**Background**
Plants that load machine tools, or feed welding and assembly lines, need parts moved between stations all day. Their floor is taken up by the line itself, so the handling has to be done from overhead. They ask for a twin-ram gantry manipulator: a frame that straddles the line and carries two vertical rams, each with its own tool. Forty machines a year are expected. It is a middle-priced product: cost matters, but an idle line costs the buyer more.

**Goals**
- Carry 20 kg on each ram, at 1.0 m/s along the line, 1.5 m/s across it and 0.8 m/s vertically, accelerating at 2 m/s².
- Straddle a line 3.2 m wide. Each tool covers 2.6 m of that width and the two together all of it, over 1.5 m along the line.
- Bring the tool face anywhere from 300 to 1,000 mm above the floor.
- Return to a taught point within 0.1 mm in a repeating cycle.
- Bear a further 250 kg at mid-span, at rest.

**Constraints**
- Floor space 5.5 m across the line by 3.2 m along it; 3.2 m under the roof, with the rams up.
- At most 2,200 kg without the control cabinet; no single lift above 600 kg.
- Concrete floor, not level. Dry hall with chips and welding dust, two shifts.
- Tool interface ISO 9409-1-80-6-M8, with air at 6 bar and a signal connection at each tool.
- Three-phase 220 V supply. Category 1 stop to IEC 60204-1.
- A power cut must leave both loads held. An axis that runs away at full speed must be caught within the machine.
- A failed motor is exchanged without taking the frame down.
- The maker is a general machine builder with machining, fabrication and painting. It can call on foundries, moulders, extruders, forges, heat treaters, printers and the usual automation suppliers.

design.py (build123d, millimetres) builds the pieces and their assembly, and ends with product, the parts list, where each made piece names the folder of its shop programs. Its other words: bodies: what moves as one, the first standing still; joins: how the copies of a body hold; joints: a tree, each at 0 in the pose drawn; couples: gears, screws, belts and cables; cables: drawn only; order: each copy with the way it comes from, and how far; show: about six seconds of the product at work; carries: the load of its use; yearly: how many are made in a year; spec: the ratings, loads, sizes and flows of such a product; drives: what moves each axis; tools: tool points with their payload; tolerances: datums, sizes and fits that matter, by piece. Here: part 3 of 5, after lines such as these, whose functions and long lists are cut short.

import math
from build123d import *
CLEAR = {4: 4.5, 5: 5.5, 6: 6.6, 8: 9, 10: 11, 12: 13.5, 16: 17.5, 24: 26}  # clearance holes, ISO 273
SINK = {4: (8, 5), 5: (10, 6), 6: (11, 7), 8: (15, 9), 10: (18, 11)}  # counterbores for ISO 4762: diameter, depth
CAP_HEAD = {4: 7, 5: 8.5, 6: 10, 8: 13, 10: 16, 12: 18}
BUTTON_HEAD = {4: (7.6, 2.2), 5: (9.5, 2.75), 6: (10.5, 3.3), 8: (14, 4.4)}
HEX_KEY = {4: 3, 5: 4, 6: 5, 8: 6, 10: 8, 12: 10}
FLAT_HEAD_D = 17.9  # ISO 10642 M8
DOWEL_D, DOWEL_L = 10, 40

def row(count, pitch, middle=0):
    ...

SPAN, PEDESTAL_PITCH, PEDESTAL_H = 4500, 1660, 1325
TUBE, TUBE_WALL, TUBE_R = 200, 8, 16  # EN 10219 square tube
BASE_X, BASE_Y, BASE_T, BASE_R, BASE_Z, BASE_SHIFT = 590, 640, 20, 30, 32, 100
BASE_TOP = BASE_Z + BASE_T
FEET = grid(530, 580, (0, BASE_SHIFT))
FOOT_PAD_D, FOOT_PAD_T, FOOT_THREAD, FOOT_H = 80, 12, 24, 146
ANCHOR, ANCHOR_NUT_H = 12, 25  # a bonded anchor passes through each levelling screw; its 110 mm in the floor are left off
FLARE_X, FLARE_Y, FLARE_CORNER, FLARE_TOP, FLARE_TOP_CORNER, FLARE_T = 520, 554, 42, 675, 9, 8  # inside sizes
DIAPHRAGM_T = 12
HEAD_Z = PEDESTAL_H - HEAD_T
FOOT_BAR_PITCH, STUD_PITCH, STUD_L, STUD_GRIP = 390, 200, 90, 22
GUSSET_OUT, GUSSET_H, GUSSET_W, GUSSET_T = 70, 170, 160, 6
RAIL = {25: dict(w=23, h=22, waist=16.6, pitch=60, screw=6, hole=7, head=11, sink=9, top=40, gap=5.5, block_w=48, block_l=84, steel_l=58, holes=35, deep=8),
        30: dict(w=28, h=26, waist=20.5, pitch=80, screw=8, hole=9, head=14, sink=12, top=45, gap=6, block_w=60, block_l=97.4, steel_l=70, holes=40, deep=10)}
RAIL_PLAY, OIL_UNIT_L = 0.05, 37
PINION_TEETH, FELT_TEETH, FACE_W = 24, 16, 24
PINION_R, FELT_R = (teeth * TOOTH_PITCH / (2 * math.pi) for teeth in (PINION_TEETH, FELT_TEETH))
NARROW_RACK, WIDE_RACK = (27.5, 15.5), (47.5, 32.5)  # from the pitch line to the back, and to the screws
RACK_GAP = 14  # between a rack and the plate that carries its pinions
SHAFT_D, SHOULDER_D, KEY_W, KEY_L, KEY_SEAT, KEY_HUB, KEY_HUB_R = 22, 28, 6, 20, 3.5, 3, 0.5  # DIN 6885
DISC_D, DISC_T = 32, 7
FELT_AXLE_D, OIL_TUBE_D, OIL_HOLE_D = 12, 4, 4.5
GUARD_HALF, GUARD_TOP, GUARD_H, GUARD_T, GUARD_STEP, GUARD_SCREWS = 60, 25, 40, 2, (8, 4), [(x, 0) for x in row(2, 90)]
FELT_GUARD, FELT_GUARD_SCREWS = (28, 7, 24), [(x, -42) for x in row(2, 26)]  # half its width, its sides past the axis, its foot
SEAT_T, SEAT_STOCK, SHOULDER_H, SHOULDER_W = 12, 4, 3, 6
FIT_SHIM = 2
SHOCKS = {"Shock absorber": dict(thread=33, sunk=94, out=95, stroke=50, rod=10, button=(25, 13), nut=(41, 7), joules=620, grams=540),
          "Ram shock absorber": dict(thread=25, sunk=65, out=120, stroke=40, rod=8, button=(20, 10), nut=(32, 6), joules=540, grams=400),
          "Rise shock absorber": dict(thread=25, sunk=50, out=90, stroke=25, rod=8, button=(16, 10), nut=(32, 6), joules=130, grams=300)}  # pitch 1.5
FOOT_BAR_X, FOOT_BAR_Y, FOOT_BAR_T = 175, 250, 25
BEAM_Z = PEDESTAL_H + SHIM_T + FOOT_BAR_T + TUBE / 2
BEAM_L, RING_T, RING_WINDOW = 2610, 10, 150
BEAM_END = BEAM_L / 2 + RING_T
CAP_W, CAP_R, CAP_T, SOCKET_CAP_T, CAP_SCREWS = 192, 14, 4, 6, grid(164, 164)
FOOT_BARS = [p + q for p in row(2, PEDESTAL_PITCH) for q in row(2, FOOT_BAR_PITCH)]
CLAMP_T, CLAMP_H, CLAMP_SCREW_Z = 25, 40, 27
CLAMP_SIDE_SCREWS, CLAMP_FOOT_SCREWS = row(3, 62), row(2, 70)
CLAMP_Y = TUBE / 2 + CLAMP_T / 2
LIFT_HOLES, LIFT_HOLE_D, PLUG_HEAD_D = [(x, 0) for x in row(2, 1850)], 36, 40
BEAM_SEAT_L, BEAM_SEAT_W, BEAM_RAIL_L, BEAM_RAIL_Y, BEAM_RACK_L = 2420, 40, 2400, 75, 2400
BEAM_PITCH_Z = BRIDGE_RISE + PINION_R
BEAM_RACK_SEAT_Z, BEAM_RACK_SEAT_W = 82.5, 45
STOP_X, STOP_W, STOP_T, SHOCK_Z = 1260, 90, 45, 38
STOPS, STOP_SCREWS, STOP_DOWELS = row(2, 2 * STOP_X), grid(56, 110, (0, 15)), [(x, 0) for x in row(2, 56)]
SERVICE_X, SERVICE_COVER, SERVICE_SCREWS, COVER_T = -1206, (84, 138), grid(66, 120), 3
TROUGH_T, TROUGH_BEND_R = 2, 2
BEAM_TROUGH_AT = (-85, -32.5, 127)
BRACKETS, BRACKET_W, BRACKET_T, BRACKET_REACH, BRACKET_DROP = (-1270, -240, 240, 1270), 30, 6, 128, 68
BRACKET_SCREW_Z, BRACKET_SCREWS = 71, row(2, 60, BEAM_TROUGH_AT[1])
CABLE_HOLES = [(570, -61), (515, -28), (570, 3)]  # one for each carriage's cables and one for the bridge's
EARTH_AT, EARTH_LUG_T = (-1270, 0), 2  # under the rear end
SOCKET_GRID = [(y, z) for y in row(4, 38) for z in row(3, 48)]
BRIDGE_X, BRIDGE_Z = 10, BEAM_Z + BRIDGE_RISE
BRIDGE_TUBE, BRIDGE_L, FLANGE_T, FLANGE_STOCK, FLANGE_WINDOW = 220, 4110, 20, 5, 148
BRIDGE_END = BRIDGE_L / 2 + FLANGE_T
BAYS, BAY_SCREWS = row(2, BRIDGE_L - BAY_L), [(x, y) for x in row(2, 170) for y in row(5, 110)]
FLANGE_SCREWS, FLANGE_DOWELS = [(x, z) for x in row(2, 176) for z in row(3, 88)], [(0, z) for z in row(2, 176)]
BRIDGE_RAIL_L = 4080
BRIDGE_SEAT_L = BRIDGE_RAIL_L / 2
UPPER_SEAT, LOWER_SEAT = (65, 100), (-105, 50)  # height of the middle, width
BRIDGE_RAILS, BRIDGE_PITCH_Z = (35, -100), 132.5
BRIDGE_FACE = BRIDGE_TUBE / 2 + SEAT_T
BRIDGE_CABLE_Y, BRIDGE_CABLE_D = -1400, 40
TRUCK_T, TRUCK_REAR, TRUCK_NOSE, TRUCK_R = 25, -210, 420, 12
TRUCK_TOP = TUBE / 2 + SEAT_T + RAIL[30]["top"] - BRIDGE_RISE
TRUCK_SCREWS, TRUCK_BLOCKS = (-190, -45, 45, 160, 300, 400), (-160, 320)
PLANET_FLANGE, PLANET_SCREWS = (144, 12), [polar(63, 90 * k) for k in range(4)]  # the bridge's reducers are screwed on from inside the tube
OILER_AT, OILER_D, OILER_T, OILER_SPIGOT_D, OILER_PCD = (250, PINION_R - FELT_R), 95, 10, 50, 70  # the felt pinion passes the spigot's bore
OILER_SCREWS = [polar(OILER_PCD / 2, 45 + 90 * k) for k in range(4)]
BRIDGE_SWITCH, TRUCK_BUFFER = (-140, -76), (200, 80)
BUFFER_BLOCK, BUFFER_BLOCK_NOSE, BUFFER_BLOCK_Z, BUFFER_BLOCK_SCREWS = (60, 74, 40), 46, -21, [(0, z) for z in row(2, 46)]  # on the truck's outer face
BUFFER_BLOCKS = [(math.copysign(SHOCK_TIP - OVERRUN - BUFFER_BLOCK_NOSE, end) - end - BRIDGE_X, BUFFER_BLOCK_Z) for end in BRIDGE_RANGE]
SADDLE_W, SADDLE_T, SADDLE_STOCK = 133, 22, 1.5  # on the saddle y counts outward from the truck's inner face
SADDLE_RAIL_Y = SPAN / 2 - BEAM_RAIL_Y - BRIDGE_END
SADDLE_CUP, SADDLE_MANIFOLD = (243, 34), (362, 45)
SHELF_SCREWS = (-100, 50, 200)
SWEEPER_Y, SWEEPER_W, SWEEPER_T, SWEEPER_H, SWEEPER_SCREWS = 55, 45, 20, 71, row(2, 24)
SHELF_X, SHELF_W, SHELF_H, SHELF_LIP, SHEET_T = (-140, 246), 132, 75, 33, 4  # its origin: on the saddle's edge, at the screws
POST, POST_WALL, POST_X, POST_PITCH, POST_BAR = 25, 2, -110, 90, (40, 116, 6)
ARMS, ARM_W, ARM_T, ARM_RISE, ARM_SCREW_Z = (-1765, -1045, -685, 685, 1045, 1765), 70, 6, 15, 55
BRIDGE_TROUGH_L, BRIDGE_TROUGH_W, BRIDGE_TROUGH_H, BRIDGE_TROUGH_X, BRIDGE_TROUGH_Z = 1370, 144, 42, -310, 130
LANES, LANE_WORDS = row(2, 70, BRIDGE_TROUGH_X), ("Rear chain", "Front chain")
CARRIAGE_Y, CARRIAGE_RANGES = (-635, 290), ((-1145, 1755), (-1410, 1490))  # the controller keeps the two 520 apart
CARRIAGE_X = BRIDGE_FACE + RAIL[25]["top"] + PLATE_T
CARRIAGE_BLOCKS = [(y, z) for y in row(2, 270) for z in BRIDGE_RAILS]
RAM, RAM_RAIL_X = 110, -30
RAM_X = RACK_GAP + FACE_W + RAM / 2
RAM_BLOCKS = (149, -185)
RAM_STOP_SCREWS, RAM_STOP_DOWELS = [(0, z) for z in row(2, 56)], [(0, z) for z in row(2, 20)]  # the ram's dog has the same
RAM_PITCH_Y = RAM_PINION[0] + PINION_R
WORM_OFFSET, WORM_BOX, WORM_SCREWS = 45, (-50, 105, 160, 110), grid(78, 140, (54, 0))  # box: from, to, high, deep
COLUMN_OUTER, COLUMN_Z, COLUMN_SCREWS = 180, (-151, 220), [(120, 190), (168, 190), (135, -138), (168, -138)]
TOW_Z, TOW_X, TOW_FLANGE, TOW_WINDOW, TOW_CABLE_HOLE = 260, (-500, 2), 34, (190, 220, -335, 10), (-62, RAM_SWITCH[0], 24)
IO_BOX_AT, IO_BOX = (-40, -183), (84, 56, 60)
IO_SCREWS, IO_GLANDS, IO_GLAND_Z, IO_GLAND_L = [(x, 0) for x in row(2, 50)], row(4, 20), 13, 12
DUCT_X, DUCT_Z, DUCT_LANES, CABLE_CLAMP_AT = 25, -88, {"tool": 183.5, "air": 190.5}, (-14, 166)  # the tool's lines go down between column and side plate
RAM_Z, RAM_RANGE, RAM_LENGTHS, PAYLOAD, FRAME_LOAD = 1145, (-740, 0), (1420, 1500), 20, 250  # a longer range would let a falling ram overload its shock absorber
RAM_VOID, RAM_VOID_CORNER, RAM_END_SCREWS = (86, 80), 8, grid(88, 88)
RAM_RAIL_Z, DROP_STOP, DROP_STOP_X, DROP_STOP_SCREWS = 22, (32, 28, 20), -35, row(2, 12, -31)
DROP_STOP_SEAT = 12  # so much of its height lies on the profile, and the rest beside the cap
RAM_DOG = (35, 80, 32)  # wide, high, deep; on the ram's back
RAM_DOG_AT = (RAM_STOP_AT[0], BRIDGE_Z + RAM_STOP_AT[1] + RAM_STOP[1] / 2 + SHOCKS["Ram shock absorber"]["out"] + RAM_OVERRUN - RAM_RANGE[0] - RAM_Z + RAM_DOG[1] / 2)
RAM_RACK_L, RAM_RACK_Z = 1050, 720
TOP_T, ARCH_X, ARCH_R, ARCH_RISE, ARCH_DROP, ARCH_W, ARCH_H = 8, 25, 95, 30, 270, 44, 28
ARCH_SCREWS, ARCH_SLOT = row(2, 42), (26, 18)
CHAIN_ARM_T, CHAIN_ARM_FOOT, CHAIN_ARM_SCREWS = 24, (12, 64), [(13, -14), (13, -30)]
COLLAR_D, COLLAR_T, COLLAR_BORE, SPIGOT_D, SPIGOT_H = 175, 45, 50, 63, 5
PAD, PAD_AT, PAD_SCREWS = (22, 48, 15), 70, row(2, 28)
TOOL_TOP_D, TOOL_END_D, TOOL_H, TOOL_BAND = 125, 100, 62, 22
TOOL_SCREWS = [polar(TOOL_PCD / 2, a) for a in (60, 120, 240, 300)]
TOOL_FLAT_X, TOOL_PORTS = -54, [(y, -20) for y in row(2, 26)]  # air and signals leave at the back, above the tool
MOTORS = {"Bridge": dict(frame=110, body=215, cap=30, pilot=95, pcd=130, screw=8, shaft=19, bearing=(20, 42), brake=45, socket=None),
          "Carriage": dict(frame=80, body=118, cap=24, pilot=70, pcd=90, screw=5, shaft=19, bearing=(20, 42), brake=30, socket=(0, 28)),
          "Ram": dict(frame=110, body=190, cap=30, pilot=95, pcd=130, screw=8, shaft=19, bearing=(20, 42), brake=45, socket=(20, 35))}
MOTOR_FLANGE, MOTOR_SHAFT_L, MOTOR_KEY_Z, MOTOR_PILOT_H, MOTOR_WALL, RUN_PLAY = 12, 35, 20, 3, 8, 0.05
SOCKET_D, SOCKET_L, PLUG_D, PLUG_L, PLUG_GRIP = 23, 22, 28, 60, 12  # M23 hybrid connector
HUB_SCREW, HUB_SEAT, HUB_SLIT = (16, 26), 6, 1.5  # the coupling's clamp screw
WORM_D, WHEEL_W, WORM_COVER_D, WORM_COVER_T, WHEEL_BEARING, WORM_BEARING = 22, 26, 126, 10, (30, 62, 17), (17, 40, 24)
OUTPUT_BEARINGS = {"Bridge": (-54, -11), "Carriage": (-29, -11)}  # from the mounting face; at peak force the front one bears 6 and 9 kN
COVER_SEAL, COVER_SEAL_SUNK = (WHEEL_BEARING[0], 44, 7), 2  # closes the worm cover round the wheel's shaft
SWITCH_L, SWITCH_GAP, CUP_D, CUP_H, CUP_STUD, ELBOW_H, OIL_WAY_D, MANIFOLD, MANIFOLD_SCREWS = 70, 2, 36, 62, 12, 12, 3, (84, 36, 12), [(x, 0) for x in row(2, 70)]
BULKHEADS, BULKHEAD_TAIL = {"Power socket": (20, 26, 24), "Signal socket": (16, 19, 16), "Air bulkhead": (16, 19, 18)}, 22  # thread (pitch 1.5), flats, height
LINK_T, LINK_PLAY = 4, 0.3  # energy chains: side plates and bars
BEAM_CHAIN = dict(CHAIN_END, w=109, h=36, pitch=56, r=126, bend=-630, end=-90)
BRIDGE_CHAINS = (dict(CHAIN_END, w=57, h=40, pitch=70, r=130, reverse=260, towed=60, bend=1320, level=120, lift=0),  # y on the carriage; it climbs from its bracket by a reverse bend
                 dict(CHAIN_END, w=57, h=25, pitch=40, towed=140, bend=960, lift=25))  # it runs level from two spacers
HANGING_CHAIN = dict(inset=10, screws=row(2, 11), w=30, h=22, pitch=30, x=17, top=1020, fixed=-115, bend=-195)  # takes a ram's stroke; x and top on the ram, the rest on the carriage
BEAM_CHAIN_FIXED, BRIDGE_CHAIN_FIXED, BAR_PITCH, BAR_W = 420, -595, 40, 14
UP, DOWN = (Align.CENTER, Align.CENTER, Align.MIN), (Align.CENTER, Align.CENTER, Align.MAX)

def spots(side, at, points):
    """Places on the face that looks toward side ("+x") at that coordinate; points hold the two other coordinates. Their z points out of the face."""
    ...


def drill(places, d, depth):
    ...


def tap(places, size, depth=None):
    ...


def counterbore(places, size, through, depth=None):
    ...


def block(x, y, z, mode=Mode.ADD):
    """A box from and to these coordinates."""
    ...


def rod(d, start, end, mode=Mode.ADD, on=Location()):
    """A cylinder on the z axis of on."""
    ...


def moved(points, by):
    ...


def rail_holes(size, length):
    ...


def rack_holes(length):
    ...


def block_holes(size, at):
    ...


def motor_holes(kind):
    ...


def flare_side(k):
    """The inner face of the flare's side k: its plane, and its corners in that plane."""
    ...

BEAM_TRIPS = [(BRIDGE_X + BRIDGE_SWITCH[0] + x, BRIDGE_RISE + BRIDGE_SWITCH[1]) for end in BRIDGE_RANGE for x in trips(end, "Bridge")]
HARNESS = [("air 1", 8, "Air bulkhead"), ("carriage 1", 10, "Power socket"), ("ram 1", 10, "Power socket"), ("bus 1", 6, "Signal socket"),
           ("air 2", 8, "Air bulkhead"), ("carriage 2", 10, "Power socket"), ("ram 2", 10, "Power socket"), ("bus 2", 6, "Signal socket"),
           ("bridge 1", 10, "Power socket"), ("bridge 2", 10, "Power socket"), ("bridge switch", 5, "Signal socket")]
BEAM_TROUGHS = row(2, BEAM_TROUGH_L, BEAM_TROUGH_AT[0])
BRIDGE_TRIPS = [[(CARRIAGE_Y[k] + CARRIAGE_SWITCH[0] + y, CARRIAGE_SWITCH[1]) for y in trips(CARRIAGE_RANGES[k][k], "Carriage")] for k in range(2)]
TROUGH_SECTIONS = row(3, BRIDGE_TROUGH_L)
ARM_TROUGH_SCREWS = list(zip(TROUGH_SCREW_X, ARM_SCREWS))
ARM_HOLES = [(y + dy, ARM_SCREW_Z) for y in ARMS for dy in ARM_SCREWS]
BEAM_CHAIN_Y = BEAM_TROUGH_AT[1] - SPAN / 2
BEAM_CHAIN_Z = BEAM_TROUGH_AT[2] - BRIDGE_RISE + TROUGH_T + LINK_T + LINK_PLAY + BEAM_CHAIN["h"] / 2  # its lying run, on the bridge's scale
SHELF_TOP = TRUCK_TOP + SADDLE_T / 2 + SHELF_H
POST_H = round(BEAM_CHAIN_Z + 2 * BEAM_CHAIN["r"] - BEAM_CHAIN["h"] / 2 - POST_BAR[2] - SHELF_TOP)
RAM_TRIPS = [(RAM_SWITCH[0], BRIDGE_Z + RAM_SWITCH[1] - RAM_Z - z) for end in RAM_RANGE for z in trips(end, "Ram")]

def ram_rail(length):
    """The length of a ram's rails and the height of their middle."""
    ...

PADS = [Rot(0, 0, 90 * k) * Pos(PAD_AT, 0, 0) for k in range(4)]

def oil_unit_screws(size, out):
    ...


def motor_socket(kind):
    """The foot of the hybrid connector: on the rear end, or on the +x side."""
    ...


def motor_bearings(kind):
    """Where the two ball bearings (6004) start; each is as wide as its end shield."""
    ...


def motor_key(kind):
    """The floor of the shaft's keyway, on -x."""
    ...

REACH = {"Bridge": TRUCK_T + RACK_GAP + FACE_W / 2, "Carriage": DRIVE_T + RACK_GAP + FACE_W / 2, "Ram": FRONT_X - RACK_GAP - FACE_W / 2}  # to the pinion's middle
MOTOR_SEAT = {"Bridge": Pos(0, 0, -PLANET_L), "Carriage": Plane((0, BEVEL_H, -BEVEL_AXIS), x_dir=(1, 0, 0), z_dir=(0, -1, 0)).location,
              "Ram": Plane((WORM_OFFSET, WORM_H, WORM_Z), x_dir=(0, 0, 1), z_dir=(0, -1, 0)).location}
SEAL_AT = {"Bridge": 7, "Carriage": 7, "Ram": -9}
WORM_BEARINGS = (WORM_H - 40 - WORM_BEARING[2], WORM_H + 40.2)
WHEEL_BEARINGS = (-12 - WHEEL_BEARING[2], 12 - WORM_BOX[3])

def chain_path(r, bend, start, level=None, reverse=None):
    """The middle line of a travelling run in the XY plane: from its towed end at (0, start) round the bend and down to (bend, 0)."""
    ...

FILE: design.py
BEAM_CHAIN_R = (SHELF_TOP + POST_H + POST_BAR[2] + BEAM_CHAIN["h"] / 2 - BEAM_CHAIN_Z) / 2
BEAM_PATH = chain_path(BEAM_CHAIN_R, BEAM_CHAIN["end"] - BEAM_CHAIN["bend"], 2 * BEAM_CHAIN_R)
LANE_Z = [BRIDGE_TROUGH_Z + TROUGH_T + LINK_T + LINK_PLAY + c["h"] / 2 for c in BRIDGE_CHAINS]
TOWED_Z = [TOW_Z + SHEET_T + c["lift"] + c["h"] / 2 for c in BRIDGE_CHAINS]
BRIDGE_PATHS = [chain_path(c.get("r", (top - low) / 2), c["bend"] - c["towed"], top - low, c.get("level"), c.get("reverse")) for c, low, top in zip(BRIDGE_CHAINS, LANE_Z, TOWED_Z)]
HANGING_Y = (RAM / 2 + LINK_T + LINK_PLAY + HANGING_CHAIN["h"] / 2, COLUMN_OUTER + SHEET_T + HANGING_CHAIN["h"] / 2)  # its legs: on the ram, and on the bracket
HANGING_PATH = chain_path((HANGING_Y[1] - HANGING_Y[0]) / 2, HANGING_CHAIN["fixed"] - HANGING_CHAIN["bend"], HANGING_Y[1] - HANGING_Y[0])


# ================================================================ other bought parts: the face that bears is at z = 0, the thread points to -z
def hexagon(flats, start, end, mode=Mode.ADD):
    with BuildSketch(Plane.XY.offset(start)) as sketch:
        RegularPolygon(flats / 2, 6, major_radius=False)
    extrude(sketch.sketch, end - start, mode=mode)


def screw(name):
    kind, (d, length) = name.split()[0], map(int, name.split("M")[1].split("x"))
    with BuildPart() as piece:
        rod(d, -length, 0)
        if kind == "Cap":
            top = d
            rod(CAP_HEAD[d], 0, top)
        elif kind == "Button":
            across, top = BUTTON_HEAD[d]
            Cone(across / 2, across / 3.2, top, align=UP)
        else:
            top = 0
            Cone(d / 2, FLAT_HEAD_D / 2, (FLAT_HEAD_D - d) / 2, align=DOWN)
        hexagon(HEX_KEY[d] * (1 if kind == "Cap" else 0.8), top - d * 0.4, top, Mode.SUBTRACT)
    return piece.part


def nut(d, flats, h):
    with BuildPart() as piece:
        hexagon(flats, 0, h)
        Hole(d / 2)
    return piece.part


def pin(d, start, end):
    with BuildPart() as piece:
        rod(d, start, end)
        chamfer(piece.edges().filter_by(GeomType.CIRCLE), 0.8)
    return piece.part


def make_levelling_screw():
    top = FOOT_H - ANCHOR_NUT_H
    with BuildPart() as piece:
        rod(FOOT_THREAD, FOOT_PAD_T + 6, top - 20)
        hexagon(21, top - 20, top)
        rod(CLEAR[ANCHOR], 0, top, Mode.SUBTRACT)
    return piece.part


def make_floor_anchor():
    """The stud above the floor, with its cap nut."""
    seat = FOOT_H - ANCHOR_NUT_H
    with BuildPart() as anchor:
        rod(ANCHOR, 0, seat)
        hexagon(18, seat, seat + 10)
        with Locations((0, 0, seat + 10)):
            Cone(8, 5, ANCHOR_NUT_H - 10, align=UP)
    return anchor.part


def make_floor_pad():
    with BuildPart() as pad:
        rod(FOOT_PAD_D, 0, FOOT_PAD_T)
        with Locations((0, 0, FOOT_PAD_T)):
            Cone(FOOT_PAD_D / 2, FOOT_THREAD, 7, align=UP)
        rod(FOOT_THREAD, FOOT_PAD_T + 6, FOOT_PAD_T + 7, Mode.SUBTRACT)
        Hole(CLEAR[ANCHOR] / 2)
    return pad.part


def make_hole_plug():
    """Four barbed legs catch behind the tube's wall."""
    shank, barb, behind = LIFT_HOLE_D / 2 - 0.1, LIFT_HOLE_D / 2 + 0.4, -TUBE_WALL - 0.2
    with BuildPart() as plug:
        with BuildSketch(Plane.XZ):
            Polygon((0, 1.5), (PLUG_HEAD_D / 2, 1.5), (PLUG_HEAD_D / 2, 0), (shank, 0), (shank, behind), (barb, behind), (shank - 0.5, behind - 4), (shank - 1.2, behind - 4), (shank - 1.2, 0), (0, 0), align=None)
        revolve(axis=Axis.Z)
        for turn in (0, 90):
            Box(PLUG_HEAD_D, 18, 2 * TUBE_WALL, rotation=(0, 0, turn), align=DOWN, mode=Mode.SUBTRACT)
    return plug.part


def grommet(hole, wall):
    """Its lip springs out behind the wall."""
    with BuildPart() as piece:
        rod(hole + 6, 0, 3)
        rod(hole, -wall, 0)
        with Locations((0, 0, -wall)):
            Cone(hole / 2 - 1, hole / 2 + 0.8, 3, align=DOWN)
        Hole(hole / 2 - 2)
    return piece.part


def buffer(d, length, stud, stud_l):
    with BuildPart() as piece:
        rod(d, 0, length)
        fillet(piece.edges().sort_by(Axis.Z)[-1], d / 6)
        rod(stud, -stud_l, 0)
    return piece.part


def shock_absorber(name):
    """Run out, with its lock nut and its button."""
    s = SHOCKS[name]
    under_button = s["out"] - s["button"][1]
    with BuildPart() as shock:
        rod(s["thread"], -s["sunk"], under_button - s["stroke"])
        chamfer(shock.edges().filter_by(GeomType.CIRCLE), 1)
        rod(s["nut"][0], 0, s["nut"][1])
        rod(s["rod"], 0, under_button)
        rod(s["button"][0], under_button, s["out"])
    return shock.part


def make_cable_clamp():
    """Grips the air tube and the tool's cable where they leave the tow plate. Its origin lies at its screw."""
    lanes = {name: y - CABLE_CLAMP_AT[1] for name, y in DUCT_LANES.items()}
    with BuildPart() as clamp:
        block((-6, 6), (-7, 33), (0, LINK_T))
        block((-6, 6), (10, 33), (0, 22))
        drill(spots("+z", LINK_T, [(0, 0)]), CLEAR[5], LINK_T)
        for name, d in (("air", 8), ("tool", 5)):
            drill(spots("+x", 6, [(lanes[name], IO_GLAND_Z)]), d, 12)
    return clamp.part


def make_earth_lug():
    with BuildPart() as lug:
        rod(16, 0, EARTH_LUG_T)
        block((0, 18), (-4, 4), (0, EARTH_LUG_T))
        barrel = spots("+x", 0, [(0, 4.5)])[0]
        rod(8.5, 14, 34, on=barrel)
        rod(5.5, 18, 34, Mode.SUBTRACT, barrel)
        rod(8.4, 0, EARTH_LUG_T, Mode.SUBTRACT)
    return lug.part


def limit_switch(out):
    """An M12 switch, locked by its nut with its face so far out."""
    with BuildPart() as switch:
        rod(12, out - SWITCH_L, out)
        hexagon(17, 0, 4)
    return switch.part


def bulkhead(name):
    thread, flats, out = BULKHEADS[name]
    with BuildPart() as socket:
        hexagon(flats, 0, 5)
        rod(flats - 3, 5, out)
        rod(thread, -BULKHEAD_TAIL, 0)
        rod(flats - 9, 6, out, Mode.SUBTRACT)
        block((flats / 2 - 6, flats / 2 - 4), (-1, 1), (6, out))  # keying rib
    return socket.part


def make_oil_cup():
    with BuildPart() as cup:
        rod(8, -CUP_STUD, 0)
        hexagon(20, 0, 24)
        rod(CUP_D, 24, CUP_H)
        fillet(cup.edges().sort_by(Axis.Z)[-1], 4)
        rod(CUP_D - 4, 26, CUP_H - 4, Mode.SUBTRACT)
        rod(OIL_WAY_D, -CUP_STUD, 26, Mode.SUBTRACT)
        rod(OIL_TUBE_D, -CUP_STUD, -4, Mode.SUBTRACT)
    return cup.part


def make_oil_manifold():
    with BuildPart() as manifold:
        Box(*MANIFOLD, align=UP)
        fillet(manifold.edges().filter_by(Axis.Z), 5)
        for x in row(3, 19):
            rod(16, MANIFOLD[2], MANIFOLD[2] + 3, on=Pos(x, 0, 0))
        rod(6, MANIFOLD[2], MANIFOLD[2] + 16)  # the nipple
        counterbore(spots("+z", MANIFOLD[2], MANIFOLD_SCREWS), 5, MANIFOLD[2])
    return manifold.part


def make_oil_elbow():
    """Takes its tube from +x."""
    with BuildPart() as elbow:
        rod(8, -8, 0)
        hexagon(14, 0, ELBOW_H)
        rod(OIL_WAY_D, -8, ELBOW_H / 2 + 1, Mode.SUBTRACT)
        drill(spots("+x", 10, [(0, ELBOW_H / 2)]), OIL_TUBE_D, 10)
    return elbow.part


def make_io_box():
    w, d, h = IO_BOX
    with BuildPart() as box:
        Box(w, d, h, align=UP)
        fillet(box.edges().filter_by(Axis.Z), 4)
        for gland in spots("+y", d / 2, [(x, IO_GLAND_Z) for x in IO_GLANDS]) + spots("-x", -w / 2, [(0, IO_GLAND_Z)]):
            rod(14, 0, IO_GLAND_L, on=gland)
        tap(spots("-z", 0, IO_SCREWS), 5, 10)
    return box.part


def make_io_lid():
    with BuildPart() as lid:
        Box(IO_BOX[0], IO_BOX[1], 20, align=UP)
        fillet(lid.edges().filter_by(Axis.Z), 4)
        chamfer(lid.edges().group_by(Axis.Z)[-1], 3)
    return lid.part


# ================================================================ where each copy stands, on which body, and in which order it goes in
PLACES, BODIES, JOINS, JOINTS, COUPLES, ORDER, PLUG_ENDS, MOTOR_PARTS = {}, {"frame": []}, [], [], [], [], {}, {}
X, Y, Z = Vector(1, 0, 0), Vector(0, 1, 0), Vector(0, 0, 1)


def numbers(vector):
    return [round(v, 4) for v in vector]


def normal(at):
    return Plane(at).z_dir


def place(piece, body, *places):
    """Records copies of a piece and gives their names."""
    known = PLACES.setdefault(piece, [])
    names = [f"{piece}-{len(known) + k + 1}" for k in range(len(places))]
    known += places
    BODIES.setdefault(body, []).extend(names)
    return names


def put(steps, names, way, travel):
    steps.append({"put": names, "from": numbers(way), "travel": travel})
    return names


def fit(steps, piece, body, frame, places, way=None, travel=40):
    """Copies at these places on the frame go in together, along their own z unless a way is given."""
    places = [frame * p for p in places]
    return put(steps, place(piece, body, *places), normal(places[0]) if way is None else way, travel)


def fasten(steps, name, body, frame, places, sunk=2):
    fit(steps, name.replace(" M", " screw M"), body, frame, places, travel=int(name.split("x")[1]) + sunk)


def bring(steps, name, group, way, travel):
    steps.append({"group": name, "steps": group})
    put(steps, ["@" + name], way, travel)


def join(how, piece, *others):
    JOINS.extend([piece, other, how] for other in others)


def dowel_on(steps, piece, body, at, t, screw_name, screws, dowels, proud):
    """A stop that is t thick goes on with its dowels pressed in, so far proud of it."""
    unit, size = [], int(screw_name.split("M")[1].split("x")[0])
    stop, = fit(unit, piece, body, at, [Location()])
    join("press", stop, *fit(unit, "Dowel 10x40", body, at, spots("+z", -proud, dowels), -normal(at), DOWEL_L))
    bring(steps, stop + " with dowels", unit, normal(at), 40)
    fasten(steps, screw_name, body, at, spots("+z", t - SINK[size][1], screws), 12)

def pedestal(name, at):
    steps, up = [], Z
    base, = fit(steps, "Base plate", "frame", at, [Pos(0, BASE_SHIFT, BASE_Z)])
    panels = []
    for k, piece in enumerate(("side", "inner corner", "inner", "inner corner", "side", "outer corner", "outer", "outer corner")):
        face = flare_side(k)[0].location
        panels += fit(steps, "Flare " + piece, "frame", at, [face * Pos(0, 0, FLARE_T) * Rot(0, 180, 0) if k in (3, 4, 5) else face], normal(at * face), 100)
    for k, panel in enumerate(panels):
        join("weld", panel, base, panels[k - 1])
    diaphragm, = fit(steps, "Diaphragm", "frame", at, [Pos(0, 0, FLARE_TOP - DIAPHRAGM_T)])
    join("weld", diaphragm, *panels[::2])
    shaft, = fit(steps, "Pedestal shaft", "frame", at, [Pos(0, 0, FLARE_TOP)])
    head, = fit(steps, "Head plate", "frame", at, [Pos(0, 0, HEAD_Z)])
    join("weld", shaft, diaphragm, head)
    for side in (at, at * Rot(0, 0, 180)):
        cheeks = fit(steps, "Gusset cheek", "frame", side, [Plane.XZ.location * Pos(TUBE / 2, HEAD_Z, y) for y in (-GUSSET_W / 2, GUSSET_W / 2 - GUSSET_T)], Plane(side).x_dir, 130)
        slope, = fit(steps, "Gusset plate", "frame", side, [Plane((TUBE / 2 + GUSSET_OUT / 2, 0, HEAD_Z - GUSSET_H / 2), x_dir=Y, z_dir=(GUSSET_H, 0, -GUSSET_OUT)).location], travel=80)
        for cheek in cheeks:
            join("weld", cheek, shaft, head, slope)
    feet = []
    put(feet, [copy for piece in ("Levelling screw", "Floor pad", "Floor anchor") for copy in place(piece, "frame", *[at * p for p in spots("+z", 0, FEET)])], up, 40)
    fit(feet, "Thin nut M24", "frame", at, spots("+z", BASE_Z - 12, FEET), up, FOOT_H)
    bring(feet, name + " weldment", steps, up, FOOT_H)
    fit(feet, "Washer M24", "frame", at, spots("+z", BASE_TOP, FEET), up, FOOT_H)
    fit(feet, "Nut M24", "frame", at, spots("+z", BASE_TOP + 4, FEET), up, FOOT_H)
    fit(feet, "Head shim", "frame", at, [Pos(0, 0, PEDESTAL_H)])
    bring(ORDER, name, feet, up, 100)


def lay_rail(steps, piece, body, at, size, length, screw_name):
    rail, = fit(steps, piece, body, at, [Location()])
    fasten(steps, screw_name, body, at, spots("+z", RAIL[size]["h"] - RAIL[size]["sink"], [(x, 0) for x in rail_holes(size, length)]))
    return rail


def lay_rack(steps, piece, body, at, size, length, screw_name):
    name, = fit(steps, piece, body, at, [Location()])
    fasten(steps, screw_name, body, at, spots("+z", FACE_W / 2 - SINK[8][1], [(x, -size[1]) for x in rack_holes(length)]))
    return name, at


def slide_on(steps, size, body, at, way, travel):
    put(steps, place(f"Guide block {size}", body, at) + place(f"Oil unit {size}", body, at), way, travel)
    fasten(steps, "Cap M4x40", body, at, oil_unit_screws(size, OIL_UNIT_L - SINK[4][1]), 8)


def trip_discs(steps, body, frame, places):
    fit(steps, "Trip disc", body, frame, places)
    fasten(steps, "Flat M8x16", body, frame, [p * Pos(0, 0, DISC_T) for p in places])


def beam_unit(name, at, near):
    steps, half, inward = [], TUBE / 2, Plane(at).y_dir
    tube, = fit(steps, "Trough beam" if near else "Plain beam", "frame", at, [Location()])
    ends = spots("-x", -BEAM_L / 2, [(0, 0)]) + spots("+x", BEAM_L / 2, [(0, 0)])
    for end in ends:
        join("weld", tube, *fit(steps, "End ring", "frame", at, [end]))
    join("weld", tube, *fit(steps, "Beam rail seat", "frame", at, [Pos(0, BEAM_RAIL_Y, half)]))
    join("weld", tube, *fit(steps, "Beam rack seat", "frame", at, spots("+y", half, [(0, BEAM_RACK_SEAT_Z)])))
    for side, way in (("-y", -1), ("+y", 1)):
        fit(steps, "Clamp bar", "frame", at, [Pos(x, way * CLAMP_Y, -half) for x in FOOT_BARS], inward * way)
        fasten(steps, "Button M8x35", "frame", at, spots(side, way * (half + CLAMP_T), [(x + dx, CLAMP_SCREW_Z - half) for x in FOOT_BARS for dx in CLAMP_SIDE_SCREWS]))
    under = -half - FOOT_BAR_T
    fit(steps, "Foot bar", "frame", at, [Pos(x, 0, under) for x in FOOT_BARS], -Z)
    fasten(steps, "Cap M8x30", "frame", at, spots("-z", under + SINK[8][1], [(x + dx, y) for x in FOOT_BARS for dx in CLAMP_FOOT_SCREWS for y in (-CLAMP_Y, CLAMP_Y)]))
    studs = [(x, y) for x in FOOT_BARS for y in row(2, STUD_PITCH)]
    fit(steps, "Stud M16x90", "frame", at, spots("+z", under + STUD_GRIP, studs), -Z)
    lay_rail(steps, "Beam rail", "frame", at * Pos(0, BEAM_RAIL_Y, half + SEAT_T), 30, BEAM_RAIL_L, "Cap M8x25")
    the_rack = lay_rack(steps, "Beam rack", "frame", at * spots("+y", half + SEAT_T + FACE_W / 2, [(0, BEAM_PITCH_Z)])[0], NARROW_RACK, BEAM_RACK_L, "Cap M8x25")
    rail_y = (at * Pos(0, BEAM_RAIL_Y, 0)).position.Y
    for x, turn in zip(TRUCK_BLOCKS, (0, 180)):
        slide_on(steps, 30, "bridge", Location((BRIDGE_X + x, rail_y, BEAM_Z + half + SEAT_T), (0, 0, turn)), X, round(BEAM_END + 100 - x))
    for x, side in zip(STOPS, ("+x", "-x")):
        dowel_on(steps, "End stop", "frame", at * Plane((x, half, 0), x_dir=-X, z_dir=Y).location, STOP_T, "Cap M10x45", STOP_SCREWS, STOP_DOWELS, TUBE_WALL)
        fit(steps, "Shock absorber", "frame", at, spots(side, x - math.copysign(STOP_W / 2, x), [(half + STOP_T / 2, SHOCK_Z)]), travel=100)
    for end, piece, t in zip(ends, ("Socket cap" if near else "End cap", "End cap"), (SOCKET_CAP_T if near else CAP_T, CAP_T)):
        fit(steps, piece, "frame", at, [end * Pos(0, 0, RING_T)])
        fasten(steps, "Button M6x16", "frame", at * end, spots("+z", RING_T + t, CAP_SCREWS))
    if near:
        for (cable, _, socket), spot in zip(HARNESS, spots("+z", RING_T + SOCKET_CAP_T, SOCKET_GRID)):
            fit(steps, socket, "frame", at * ends[0], [spot])
            PLUG_ENDS["base " + cable] = at * ends[0] * spot * Pos(0, 0, -BULKHEAD_TAIL)
        service = at * spots("-y", -half, [(SERVICE_X, 0)])[0]
        fit(steps, "Service cover", "frame", service, [Location()])
        fasten(steps, "Button M5x10", "frame", service, spots("+z", COVER_T, SERVICE_SCREWS))
        trip_discs(steps, "frame", at, spots("+y", half, BEAM_TRIPS))
        join("snap", tube, *fit(steps, "Beam grommet", "frame", at, spots("+z", half, CABLE_HOLES)))
        earth = at * spots("-z", -half, [EARTH_AT])[0]
        fit(steps, "Earth lug", "frame", earth, [Rot(0, 0, 180)])
        fasten(steps, "Button M8x12", "frame", earth, [Pos(0, 0, EARTH_LUG_T)])
        fit(steps, "Trough bracket", "frame", at, [Pos(x, -half, BEAM_TROUGH_AT[2]) for x in BRACKETS], -inward, 140)
        fasten(steps, "Button M8x16", "frame", at, spots("-y", -half - BRACKET_T, [(x, BRACKET_SCREW_Z) for x in BRACKETS]))
        floor, trough_steps = BEAM_TROUGH_AT[2] + TROUGH_T, []
        fit(steps, "Rear beam trough", "frame", at, [Pos(BEAM_TROUGHS[0], *BEAM_TROUGH_AT[1:])], travel=100)
        fit(trough_steps, "Front beam trough", "frame", at, [Pos(BEAM_TROUGHS[1], *BEAM_TROUGH_AT[1:])])
        lay_chain(trough_steps, "Beam chain", BEAM_CHAIN, "frame", at * Location((BEAM_CHAIN_FIXED, BEAM_TROUGH_AT[1], floor), (0, 0, 180)))
        bring(steps, "beam trough", trough_steps, Z, 100)
        fasten(steps, "Button M5x8", "frame", at, spots("+z", floor, [(x, y) for x in BRACKETS for y in BRACKET_SCREWS]))
    bring(ORDER, name, steps, Z, 100)
    for side, way in (("-y", -1), ("+y", 1)):  # the lifting bars are out by now
        plugs = place("Hole plug", "frame", *[at * p for p in spots(side, way * half, LIFT_HOLES)])
        ORDER.append({"put": plugs, "path": [numbers(inward * way * 80), numbers(Z * 400)]})
        join("snap", tube, *plugs)
    fit(ORDER, "Washer M16", "frame", at, spots("-z", HEAD_Z - BEAM_Z, studs))
    fit(ORDER, "Nut M16", "frame", at, spots("-z", HEAD_Z - BEAM_Z - 3, studs))
    return the_rack


def in_mesh(name, body, slide, travel_way, the_rack, centre, r, copy_of):
    """Turns a wheel so that its teeth lie in the rack's, gives it a hinge, and lets it follow the slide. centre's z points away from what carries it."""
    rack_name, rack_at = the_rack
    along, axis = (rack_at.inverse() * centre).position.X, normal(rack_at)
    wheel = rack_at * Pos(along, r, 0) * Rot(0, 0, -90 - math.degrees(along / r)) * Rot(0 if axis.dot(normal(centre)) > 0 else 180, 0, 0)
    copy, = place(copy_of, name, wheel)
    JOINTS.append({"name": name, "type": "hinge", "on": body, "moves": name, "at": numbers(wheel.position), "axis": numbers(axis)})
    COUPLES.append({"follows": name, "drive": slide, "ratio": -math.degrees(1 / r) * travel_way.dot(Plane(rack_at).x_dir), "between": [copy, rack_name]})
    return copy, wheel


def felt_oiler(steps, name, body, slide, travel_way, the_rack, foot):
    centre = foot * Pos(0, 0, RACK_GAP + FACE_W / 2)
    wheel, _ = in_mesh(name + " felt", body, slide, travel_way, the_rack, centre, FELT_R, "Felt pinion")
    put(steps, place("Felt axle", body, centre) + [wheel], normal(foot), 20)


def guards(steps, body, places, piece="Pinion guard", screws=GUARD_SCREWS):
    fit(steps, piece, body, Location(), places, travel=50)
    fasten(steps, "Button M5x10", body, Location(), [at * p for at in places for p in spots("+z", GUARD_T, screws)], GUARD_H)


RATIOS = {"Bridge": 10, "Carriage": 8, "Ram": 10}


def reducer(steps, kind, name, body, slide, travel_way, the_rack, mount, screw_name, screws):
    """The reducer with its key, screwed to what carries it, then its pinion."""
    slow, fast, seat = name + " pinion", name + " rotor", mount * MOTOR_SEAT[kind]
    pinion, wheel = in_mesh(slow, body, slide, travel_way, the_rack, mount * Pos(0, 0, REACH[kind]), PINION_R, "Pinion")
    output, = place(kind + " reducer output", slow, wheel * Pos(0, 0, -REACH[kind]))
    coupling, = place(kind + " reducer input", fast, seat)
    parts = place(kind + " reducer housing", body, mount) + [output, coupling] + place(kind + " reducer seal", body, mount * Pos(0, 0, SEAL_AT[kind]))
    if kind == "Ram":
        parts += place("Worm cover", body, mount) + place("Wheel bearing", body, *[mount * Pos(0, 0, z) for z in WHEEL_BEARINGS]) + place("Worm bearing", body, *[seat * Pos(0, 0, z) for z in WORM_BEARINGS])
        parts += place("Worm cover seal", body, mount * Pos(0, 0, COVER_SEAL_SUNK - WORM_BOX[3] - WORM_COVER_T))
    else:
        parts += place(kind + " reducer bearing", body, *[mount * Pos(0, 0, z) for z in OUTPUT_BEARINGS[kind]])
    unit = []
    put(unit, parts, Z, 10)
    fit(unit, "Key", slow, wheel, [Plane((SHAFT_D / 2 - KEY_SEAT, 0, 0), x_dir=Z, z_dir=X).location], travel=15)
    bring(steps, name + " reducer", unit, -normal(mount), 90)
    fasten(steps, screw_name, body, mount, screws)
    put(steps, [pinion], normal(mount), 70)
    fit(steps, "End disc", slow, wheel, [Pos(0, 0, FACE_W / 2)])
    fasten(steps, "Flat M8x20", slow, wheel, [Pos(0, 0, FACE_W / 2 + DISC_T)])
    JOINTS.append({"name": fast, "type": "hinge", "on": body, "moves": fast, "at": numbers(seat.position), "axis": numbers(normal(seat))})
    COUPLES.append({"follows": fast, "drive": slow, "ratio": RATIOS[kind], "between": [coupling, output], "unit": True})
    return seat, coupling


def motor(steps, kind, name, body, seat, coupling):
    unit, size = [], MOTORS[kind]["screw"]
    rotor, = place(kind + " motor rotor", name + " rotor", seat)
    parts = [copy for part in ("case", "stator", "encoder", "brake") for copy in place(f"{kind} motor {part}", body, seat)]
    parts += place(kind + " motor bearing", body, *[seat * Pos(0, 0, z) for z in motor_bearings(kind)])
    put(unit, parts + [rotor], Z, 10)
    fit(unit, "Key", name + " rotor", seat, [motor_key(kind).location], travel=15)
    bring(steps, name + " motor", unit, -normal(seat), MOTOR_SHAFT_L + 10)
    join("clamp", coupling, rotor)
    fasten(steps, f"Cap M{size}x25", body, seat, spots("-z", -MOTOR_FLANGE, motor_holes(kind)), MOTORS[kind]["body"])
    fasten(steps, "Cap M5x16", name + " rotor", seat, spots("-y", -HUB_SEAT, [HUB_SCREW]), 40)
    plug = seat * motor_socket(kind) * Pos(0, 0, SOCKET_L - PLUG_GRIP)
    fit(steps, "Motor plug", body, plug, [Location()], travel=PLUG_GRIP + 3)
    PLUG_ENDS[name] = plug * Pos(0, 0, PLUG_L)
    MOTOR_PARTS[name] = [parts[1], rotor]


BRIDGE = Pos(BRIDGE_X, 0, BRIDGE_Z)
SADDLE_Z = TRUCK_TOP + SADDLE_T / 2
SADDLE_TOP = TRUCK_TOP + SADDLE_T


def saddle_unit(way):
    steps = []
    on_top = lambda points: spots("+z", SADDLE_TOP, [(x, way * (BRIDGE_END + y)) for x, y in points])
    fit(steps, "Truck saddle", "bridge", BRIDGE, [Location((0, way * BRIDGE_END, SADDLE_Z), (90 - 90 * way, 0, 0))])
    for x, turn in ((TRUCK_NOSE, 0), (TRUCK_REAR, 180)):
        end = BRIDGE * Location((x, way * (BRIDGE_END + SWEEPER_Y), SADDLE_Z), (0, 0, turn))
        fit(steps, "Rack sweeper", "bridge", end, [Location()], Plane(end).x_dir)
        fasten(steps, "Cap M6x30", "bridge", end, spots("+x", SWEEPER_T, [(y, 0) for y in SWEEPER_SCREWS]))
    fit(steps, "Oil cup", "bridge", BRIDGE, on_top([SADDLE_CUP]))
    fit(steps, "Oil elbow", "bridge", BRIDGE, spots("-z", TRUCK_TOP, [(SADDLE_CUP[0], way * (BRIDGE_END + SADDLE_CUP[1]))]))
    manifold(steps, "bridge", BRIDGE * on_top([SADDLE_MANIFOLD])[0])
    if way < 0:
        edge, frame = BRIDGE * Pos(0, -BRIDGE_END - SADDLE_W, SADDLE_Z), []
        shelf, = fit(frame, "Tow shelf", "bridge", edge, [Location()])
        posts = fit(frame, "Tow post", "bridge", BRIDGE, spots("+z", SHELF_TOP, [(POST_X, y) for y in row(2, POST_PITCH, BEAM_CHAIN_Y)]))
        bar, = fit(frame, "Tow bar", "bridge", BRIDGE, [Pos(POST_X, BEAM_CHAIN_Y, SHELF_TOP + POST_H)])
        for post in posts:
            join("weld", post, shelf, bar)
        bring(steps, "tow frame", frame, -Y, 40)
        fasten(steps, "Button M6x16", "bridge", edge, spots("-y", -SHEET_T, [(x, 0) for x in SHELF_SCREWS]))
    bring(ORDER, "near saddle" if way < 0 else "far saddle", steps, Z, 100)
    fasten(ORDER, "Cap M8x30", "bridge", BRIDGE, on_top([p for x in TRUCK_BLOCKS for p in block_holes(30, (x, SADDLE_RAIL_Y))]))
    return on_top([(x, TRUCK_T / 2) for x in TRUCK_SCREWS])


def manifold(steps, body, at):
    fit(steps, "Oil manifold", body, at, [Location()])
    fasten(steps, "Cap M5x16", body, at, spots("+z", MANIFOLD[2] - SINK[5][1], MANIFOLD_SCREWS))


def truck_unit(steps, way, name, the_rack, flange):
    truck, (out, inward) = [], ("+y", "-y")[::way]
    outer, inner = (lambda points: spots(out, way * (BRIDGE_END + TRUCK_T), points)), (lambda points: spots(inward, way * BRIDGE_END, points))
    fit(truck, "Truck plate", "bridge", BRIDGE, [Plane.XZ.offset(BRIDGE_END if way < 0 else -BRIDGE_END - TRUCK_T).location])
    mount = BRIDGE * Plane((0, way * BRIDGE_END, 0), x_dir=X * -way, z_dir=Y * way).location  # the coupling's clamp screw looks down at the bay's window
    drive = reducer(truck, "Bridge", name, "bridge", "bridge", X, the_rack, mount, "Cap M8x30", spots("-z", -PLANET_FLANGE[1], PLANET_SCREWS))
    motor(truck, "Bridge", name, "bridge", *drive)
    oiler = BRIDGE * inner([OILER_AT])[0]
    fit(truck, "Oiler flange", "bridge", oiler, [Location()])
    fasten(truck, "Button M6x20", "bridge", oiler, spots("+z", OILER_T, OILER_SCREWS))
    fit(truck, "Oil elbow", "bridge", oiler, [Pos(0, 0, OILER_T)])
    felt_oiler(truck, name, "bridge", "bridge", X, the_rack, BRIDGE * outer([OILER_AT])[0])
    guards(truck, "bridge", [mount * Pos(0, 0, TRUCK_T)])
    guards(truck, "bridge", [mount * Pos(-way * OILER_AT[0], OILER_AT[1], TRUCK_T)], "Felt guard", FELT_GUARD_SCREWS)
    for (x, z), nose in zip(BUFFER_BLOCKS, (-X, X)):
        foot = BRIDGE * Plane((x, way * (BRIDGE_END + TRUCK_T), z), x_dir=nose, z_dir=Y * way).location
        dowel_on(truck, "Buffer block", "bridge", foot, BUFFER_BLOCK[2], "Cap M10x45", BUFFER_BLOCK_SCREWS, [(0, 0)], 18)
    if way < 0:
        fit(truck, "Buffer", "bridge", BRIDGE, inner([TRUCK_BUFFER]))
        fit(truck, "Limit switch", "bridge", BRIDGE, outer([BRIDGE_SWITCH]), travel=50)
    join("press", flange, *fit(steps, "Dowel 10x40", "bridge", BRIDGE, spots(out, way * (BRIDGE_END - FLANGE_T + 2), FLANGE_DOWELS)))
    bring(steps, name + " truck", truck, Y * way, 480)
    fasten(steps, "Cap M12x45", "bridge", BRIDGE, outer(FLANGE_SCREWS))
    fit(steps, "Truck shim", "bridge", BRIDGE, [Location((0, way * BRIDGE_END, TRUCK_TOP - FIT_SHIM / 2), (90 - 90 * way, 0, 0))], Z)


def bridge_unit(racks, hangers):
    steps, half = [], BRIDGE_TUBE / 2
    front = lambda x, y, z: BRIDGE * spots("+x", x, [(y, z)])[0]
    tube, = fit(steps, "Bridge beam", "bridge", BRIDGE, [Location()])
    bays = [fit(steps, word + " motor bay", "bridge", BRIDGE, [Pos(0, y, 0)], Y * math.copysign(1, y))[0] for word, y in zip(("Near", "Far"), BAYS)]
    flanges = [fit(steps, "Bridge flange", "bridge", BRIDGE, spots(side, way * BRIDGE_L / 2, [(0, 0)]))[0] for side, way in (("-y", -1), ("+y", 1))]
    for bay, flange, y in zip(bays, flanges, row(2, BRIDGE_SEAT_L)):
        seats = [fit(steps, piece, "bridge", front(half, y, z), [Location()])[0] for piece, (z, _) in (("Upper seat", UPPER_SEAT), ("Lower seat", LOWER_SEAT))]
        join("weld", tube, bay, *seats)
        join("weld", bay, flange, *seats)
    for z in BRIDGE_RAILS:
        lay_rail(steps, "Bridge rail", "bridge", front(BRIDGE_FACE, 0, z), 25, BRIDGE_RAIL_L, "Cap M6x22")
    the_rack = lay_rack(steps, "Bridge rack", "bridge", front(BRIDGE_FACE + FACE_W / 2, 0, BRIDGE_PITCH_Z), WIDE_RACK, BRIDGE_RAIL_L, "Cap M8x25")
    trip_discs(steps, "bridge", BRIDGE, spots("+x", half, BRIDGE_TRIPS[0] + BRIDGE_TRIPS[1]))
    for k, way in enumerate((-1, 1)):
        for y, z in CARRIAGE_BLOCKS[::way]:
            slide_on(steps, 25, f"carriage {k + 1}", front(BRIDGE_FACE, CARRIAGE_Y[k] + y, z) * Rot(0, 0, 180 * (y < 0)), Y * way, round(BRIDGE_END + 100 - way * (CARRIAGE_Y[k] + y)))
    join("snap", tube, *fit(steps, "Bridge grommet", "bridge", BRIDGE, spots("-x", -half, [(BRIDGE_CABLE_Y, 0)])))
    for k, way in enumerate((-1, 1)):
        truck_unit(steps, way, f"bridge {k + 1}", racks[k], flanges[k])
    covers = spots("-z", -half, [(0, y) for y in BAYS])
    fit(steps, "Bay cover", "bridge", BRIDGE, covers)
    fasten(steps, "Button M6x12", "bridge", BRIDGE, [at * p for at in covers for p in spots("+z", CAP_T, BAY_SCREWS)])
    bring(ORDER, "bridge", steps, -Z, 300)
    fasten(ORDER, "Cap M10x45", "bridge", BRIDGE, hangers)
    fit(ORDER, "Trough arm", "bridge", BRIDGE, [Pos(-half, y, 0) for y in ARMS], -X)
    fasten(ORDER, "Button M8x16", "bridge", BRIDGE, spots("-x", -half - ARM_T, ARM_HOLES))
    for y in TROUGH_SECTIONS:
        fit(ORDER, "Bridge trough", "bridge", BRIDGE, [Location((BRIDGE_TROUGH_X, y, BRIDGE_TROUGH_Z), (0, 0, 90))], travel=60)
    fasten(ORDER, "Button M5x8", "bridge", BRIDGE, spots("+z", BRIDGE_TROUGH_Z + TROUGH_T, [(x, y + dy) for y in ARMS for x, dy in ARM_TROUGH_SCREWS]))
    for word, chain, x in zip(LANE_WORDS, BRIDGE_CHAINS, LANES):
        lay_chain(ORDER, word, chain, "bridge", BRIDGE * Location((x, BRIDGE_CHAIN_FIXED, BRIDGE_TROUGH_Z + TROUGH_T), (0, 0, 90)))
    return the_rack


def ram_frame(k):
    return Pos(BRIDGE_X + CARRIAGE_X + RAM_X, CARRIAGE_Y[k], RAM_Z)


def arch_frame(k):
    return ram_frame(k) * Plane.YZ.offset(ARCH_X).location * Pos(0, RAM_LENGTHS[k] + TOP_T, 0)


def ram_unit(k):
    steps, body, at, length, half = [], f"ram {k + 1}", ram_frame(k), RAM_LENGTHS[k], RAM / 2
    word, (rail, middle) = ("Short", "Long")[k], ram_rail(length)
    fit(steps, word + " ram profile", body, at, [Location()])
    for side, way in (("-y", -1), ("+y", 1)):
        on_side = lambda z: at * Plane((RAM_RAIL_X, way * half, z), x_dir=-Z, z_dir=Y * way).location
        lay_rail(steps, word + " ram rail", body, on_side(middle), 25, rail, "Cap M6x25")
        for z in RAM_BLOCKS[::-1]:
            slide_on(steps, 25, f"carriage {k + 1}", on_side(BRIDGE_Z + z - RAM_Z) * Rot(0, 0, 180 * (z < 0)), Z, length)  # the oil units face each other
        stop = at * spots("-y", way * half + (way > 0) * DROP_STOP[1], [(DROP_STOP_X, length - DROP_STOP_SEAT + DROP_STOP[2] / 2)])[0]
        fit(steps, "Drop stop", body, stop, [Location()], Y * way)
        fasten(steps, "Button M6x40", body, at, spots(side, way * (half + DROP_STOP[1]), [(x, length - DROP_STOP_SEAT / 2) for x in DROP_STOP_SCREWS]))
    the_rack = lay_rack(steps, "Ram rack", body, at * Plane((-half - FACE_W / 2, RAM_PITCH_Y, RAM_RACK_Z), x_dir=-Z, z_dir=-X).location, WIDE_RACK, RAM_RACK_L, "Cap M8x30")
    trip_discs(steps, body, at, spots("-x", -half, RAM_TRIPS))
    dowel_on(steps, "Ram dog", body, at * spots("-x", -half, [RAM_DOG_AT])[0], RAM_DOG[2], "Cap M8x35", RAM_STOP_SCREWS, RAM_STOP_DOWELS, (RAM - RAM_VOID[0]) / 2)
    leg = at * Plane((HANGING_CHAIN["x"], half, HANGING_CHAIN["top"]), x_dir=-Z, z_dir=Y).location
    fit(steps, "Hanging chain lying run", body, leg, [Location()])
    fasten(steps, "Button M5x12", body, leg, spots("+z", LINK_T, [(0, y) for y in HANGING_CHAIN["screws"]]), 30)
    collar = []
    fit(collar, "Collar", body, at, [Location()])
    fit(collar, "Collar pad", body, at, PADS)
    fasten(collar, "Cap M5x16", body, at, [pad * Pos(0, y, PAD[2] - SINK[5][1]) for pad in PADS for y in PAD_SCREWS])
    bring(steps, body + " collar", collar, -Z, 40)
    fasten(steps, "Cap M8x50", body, at, spots("-z", 14 - COLLAR_T, RAM_END_SCREWS))
    tool = at * Pos(0, 0, -COLLAR_T)
    fit(steps, "Tool flange", body, tool, [Location()], -Z)
    fasten(steps, "Cap M6x50", body, tool, spots("-z", 24 - TOOL_H, TOOL_SCREWS))
    for socket, spot in zip(("Air bulkhead", "Signal socket"), spots("-x", TOOL_FLAT_X, TOOL_PORTS)):
        fit(steps, socket, body, tool, [spot * Rot(0, 0, 90)], travel=50)
    fit(steps, "Ram cap", body, at, [Pos(0, 0, length)])
    fasten(steps, "Button M5x16", body, at, spots("+z", length + TOP_T, RAM_END_SCREWS))
    arm = at * Pos(0, 0, length - ARCH_DROP)
    fit(steps, "Chain arm", body, arm, [Location()], Y)
    fasten(steps, "Cap M6x25", body, arm, spots("+y", half + CHAIN_ARM_FOOT[0], moved(CHAIN_ARM_SCREWS, (0, -CHAIN_ARM_T))))
    fit(steps, "Ram chain", body, arch_frame(k), [Location()], Z)
    fasten(steps, "Button M5x10", body, at, spots("+z", length + TOP_T + LINK_T, [(ARCH_X, y) for y in ARCH_SCREWS]))
    fasten(steps, "Button M5x10", body, arm, spots("+z", LINK_T, [(ARCH_X, 2 * ARCH_R + y) for y in ARCH_SCREWS]))
    bring(ORDER, body, steps, X, 200)
    return the_rack


def carriage_frame(k):
    return BRIDGE * Pos(CARRIAGE_X, CARRIAGE_Y[k], 0)


def hanging_frame(k):
    return carriage_frame(k) * Plane((RAM_X + HANGING_CHAIN["x"], HANGING_Y[0], HANGING_CHAIN["fixed"]), x_dir=-Z, z_dir=X).location


def screw_covers(steps, piece, body, places, screws):
    fit(steps, piece, body, Location(), places)
    fasten(steps, "Button M4x10", body, Location(), [at * p for at in places for p in spots("+z", COVER_T, screws)])


def upright_shim(steps, piece, body, at, rear, y):
    fit(steps, piece, body, at, [Plane((rear, y, 0), x_dir=Z, z_dir=Y).location], Y * math.copysign(1, y))
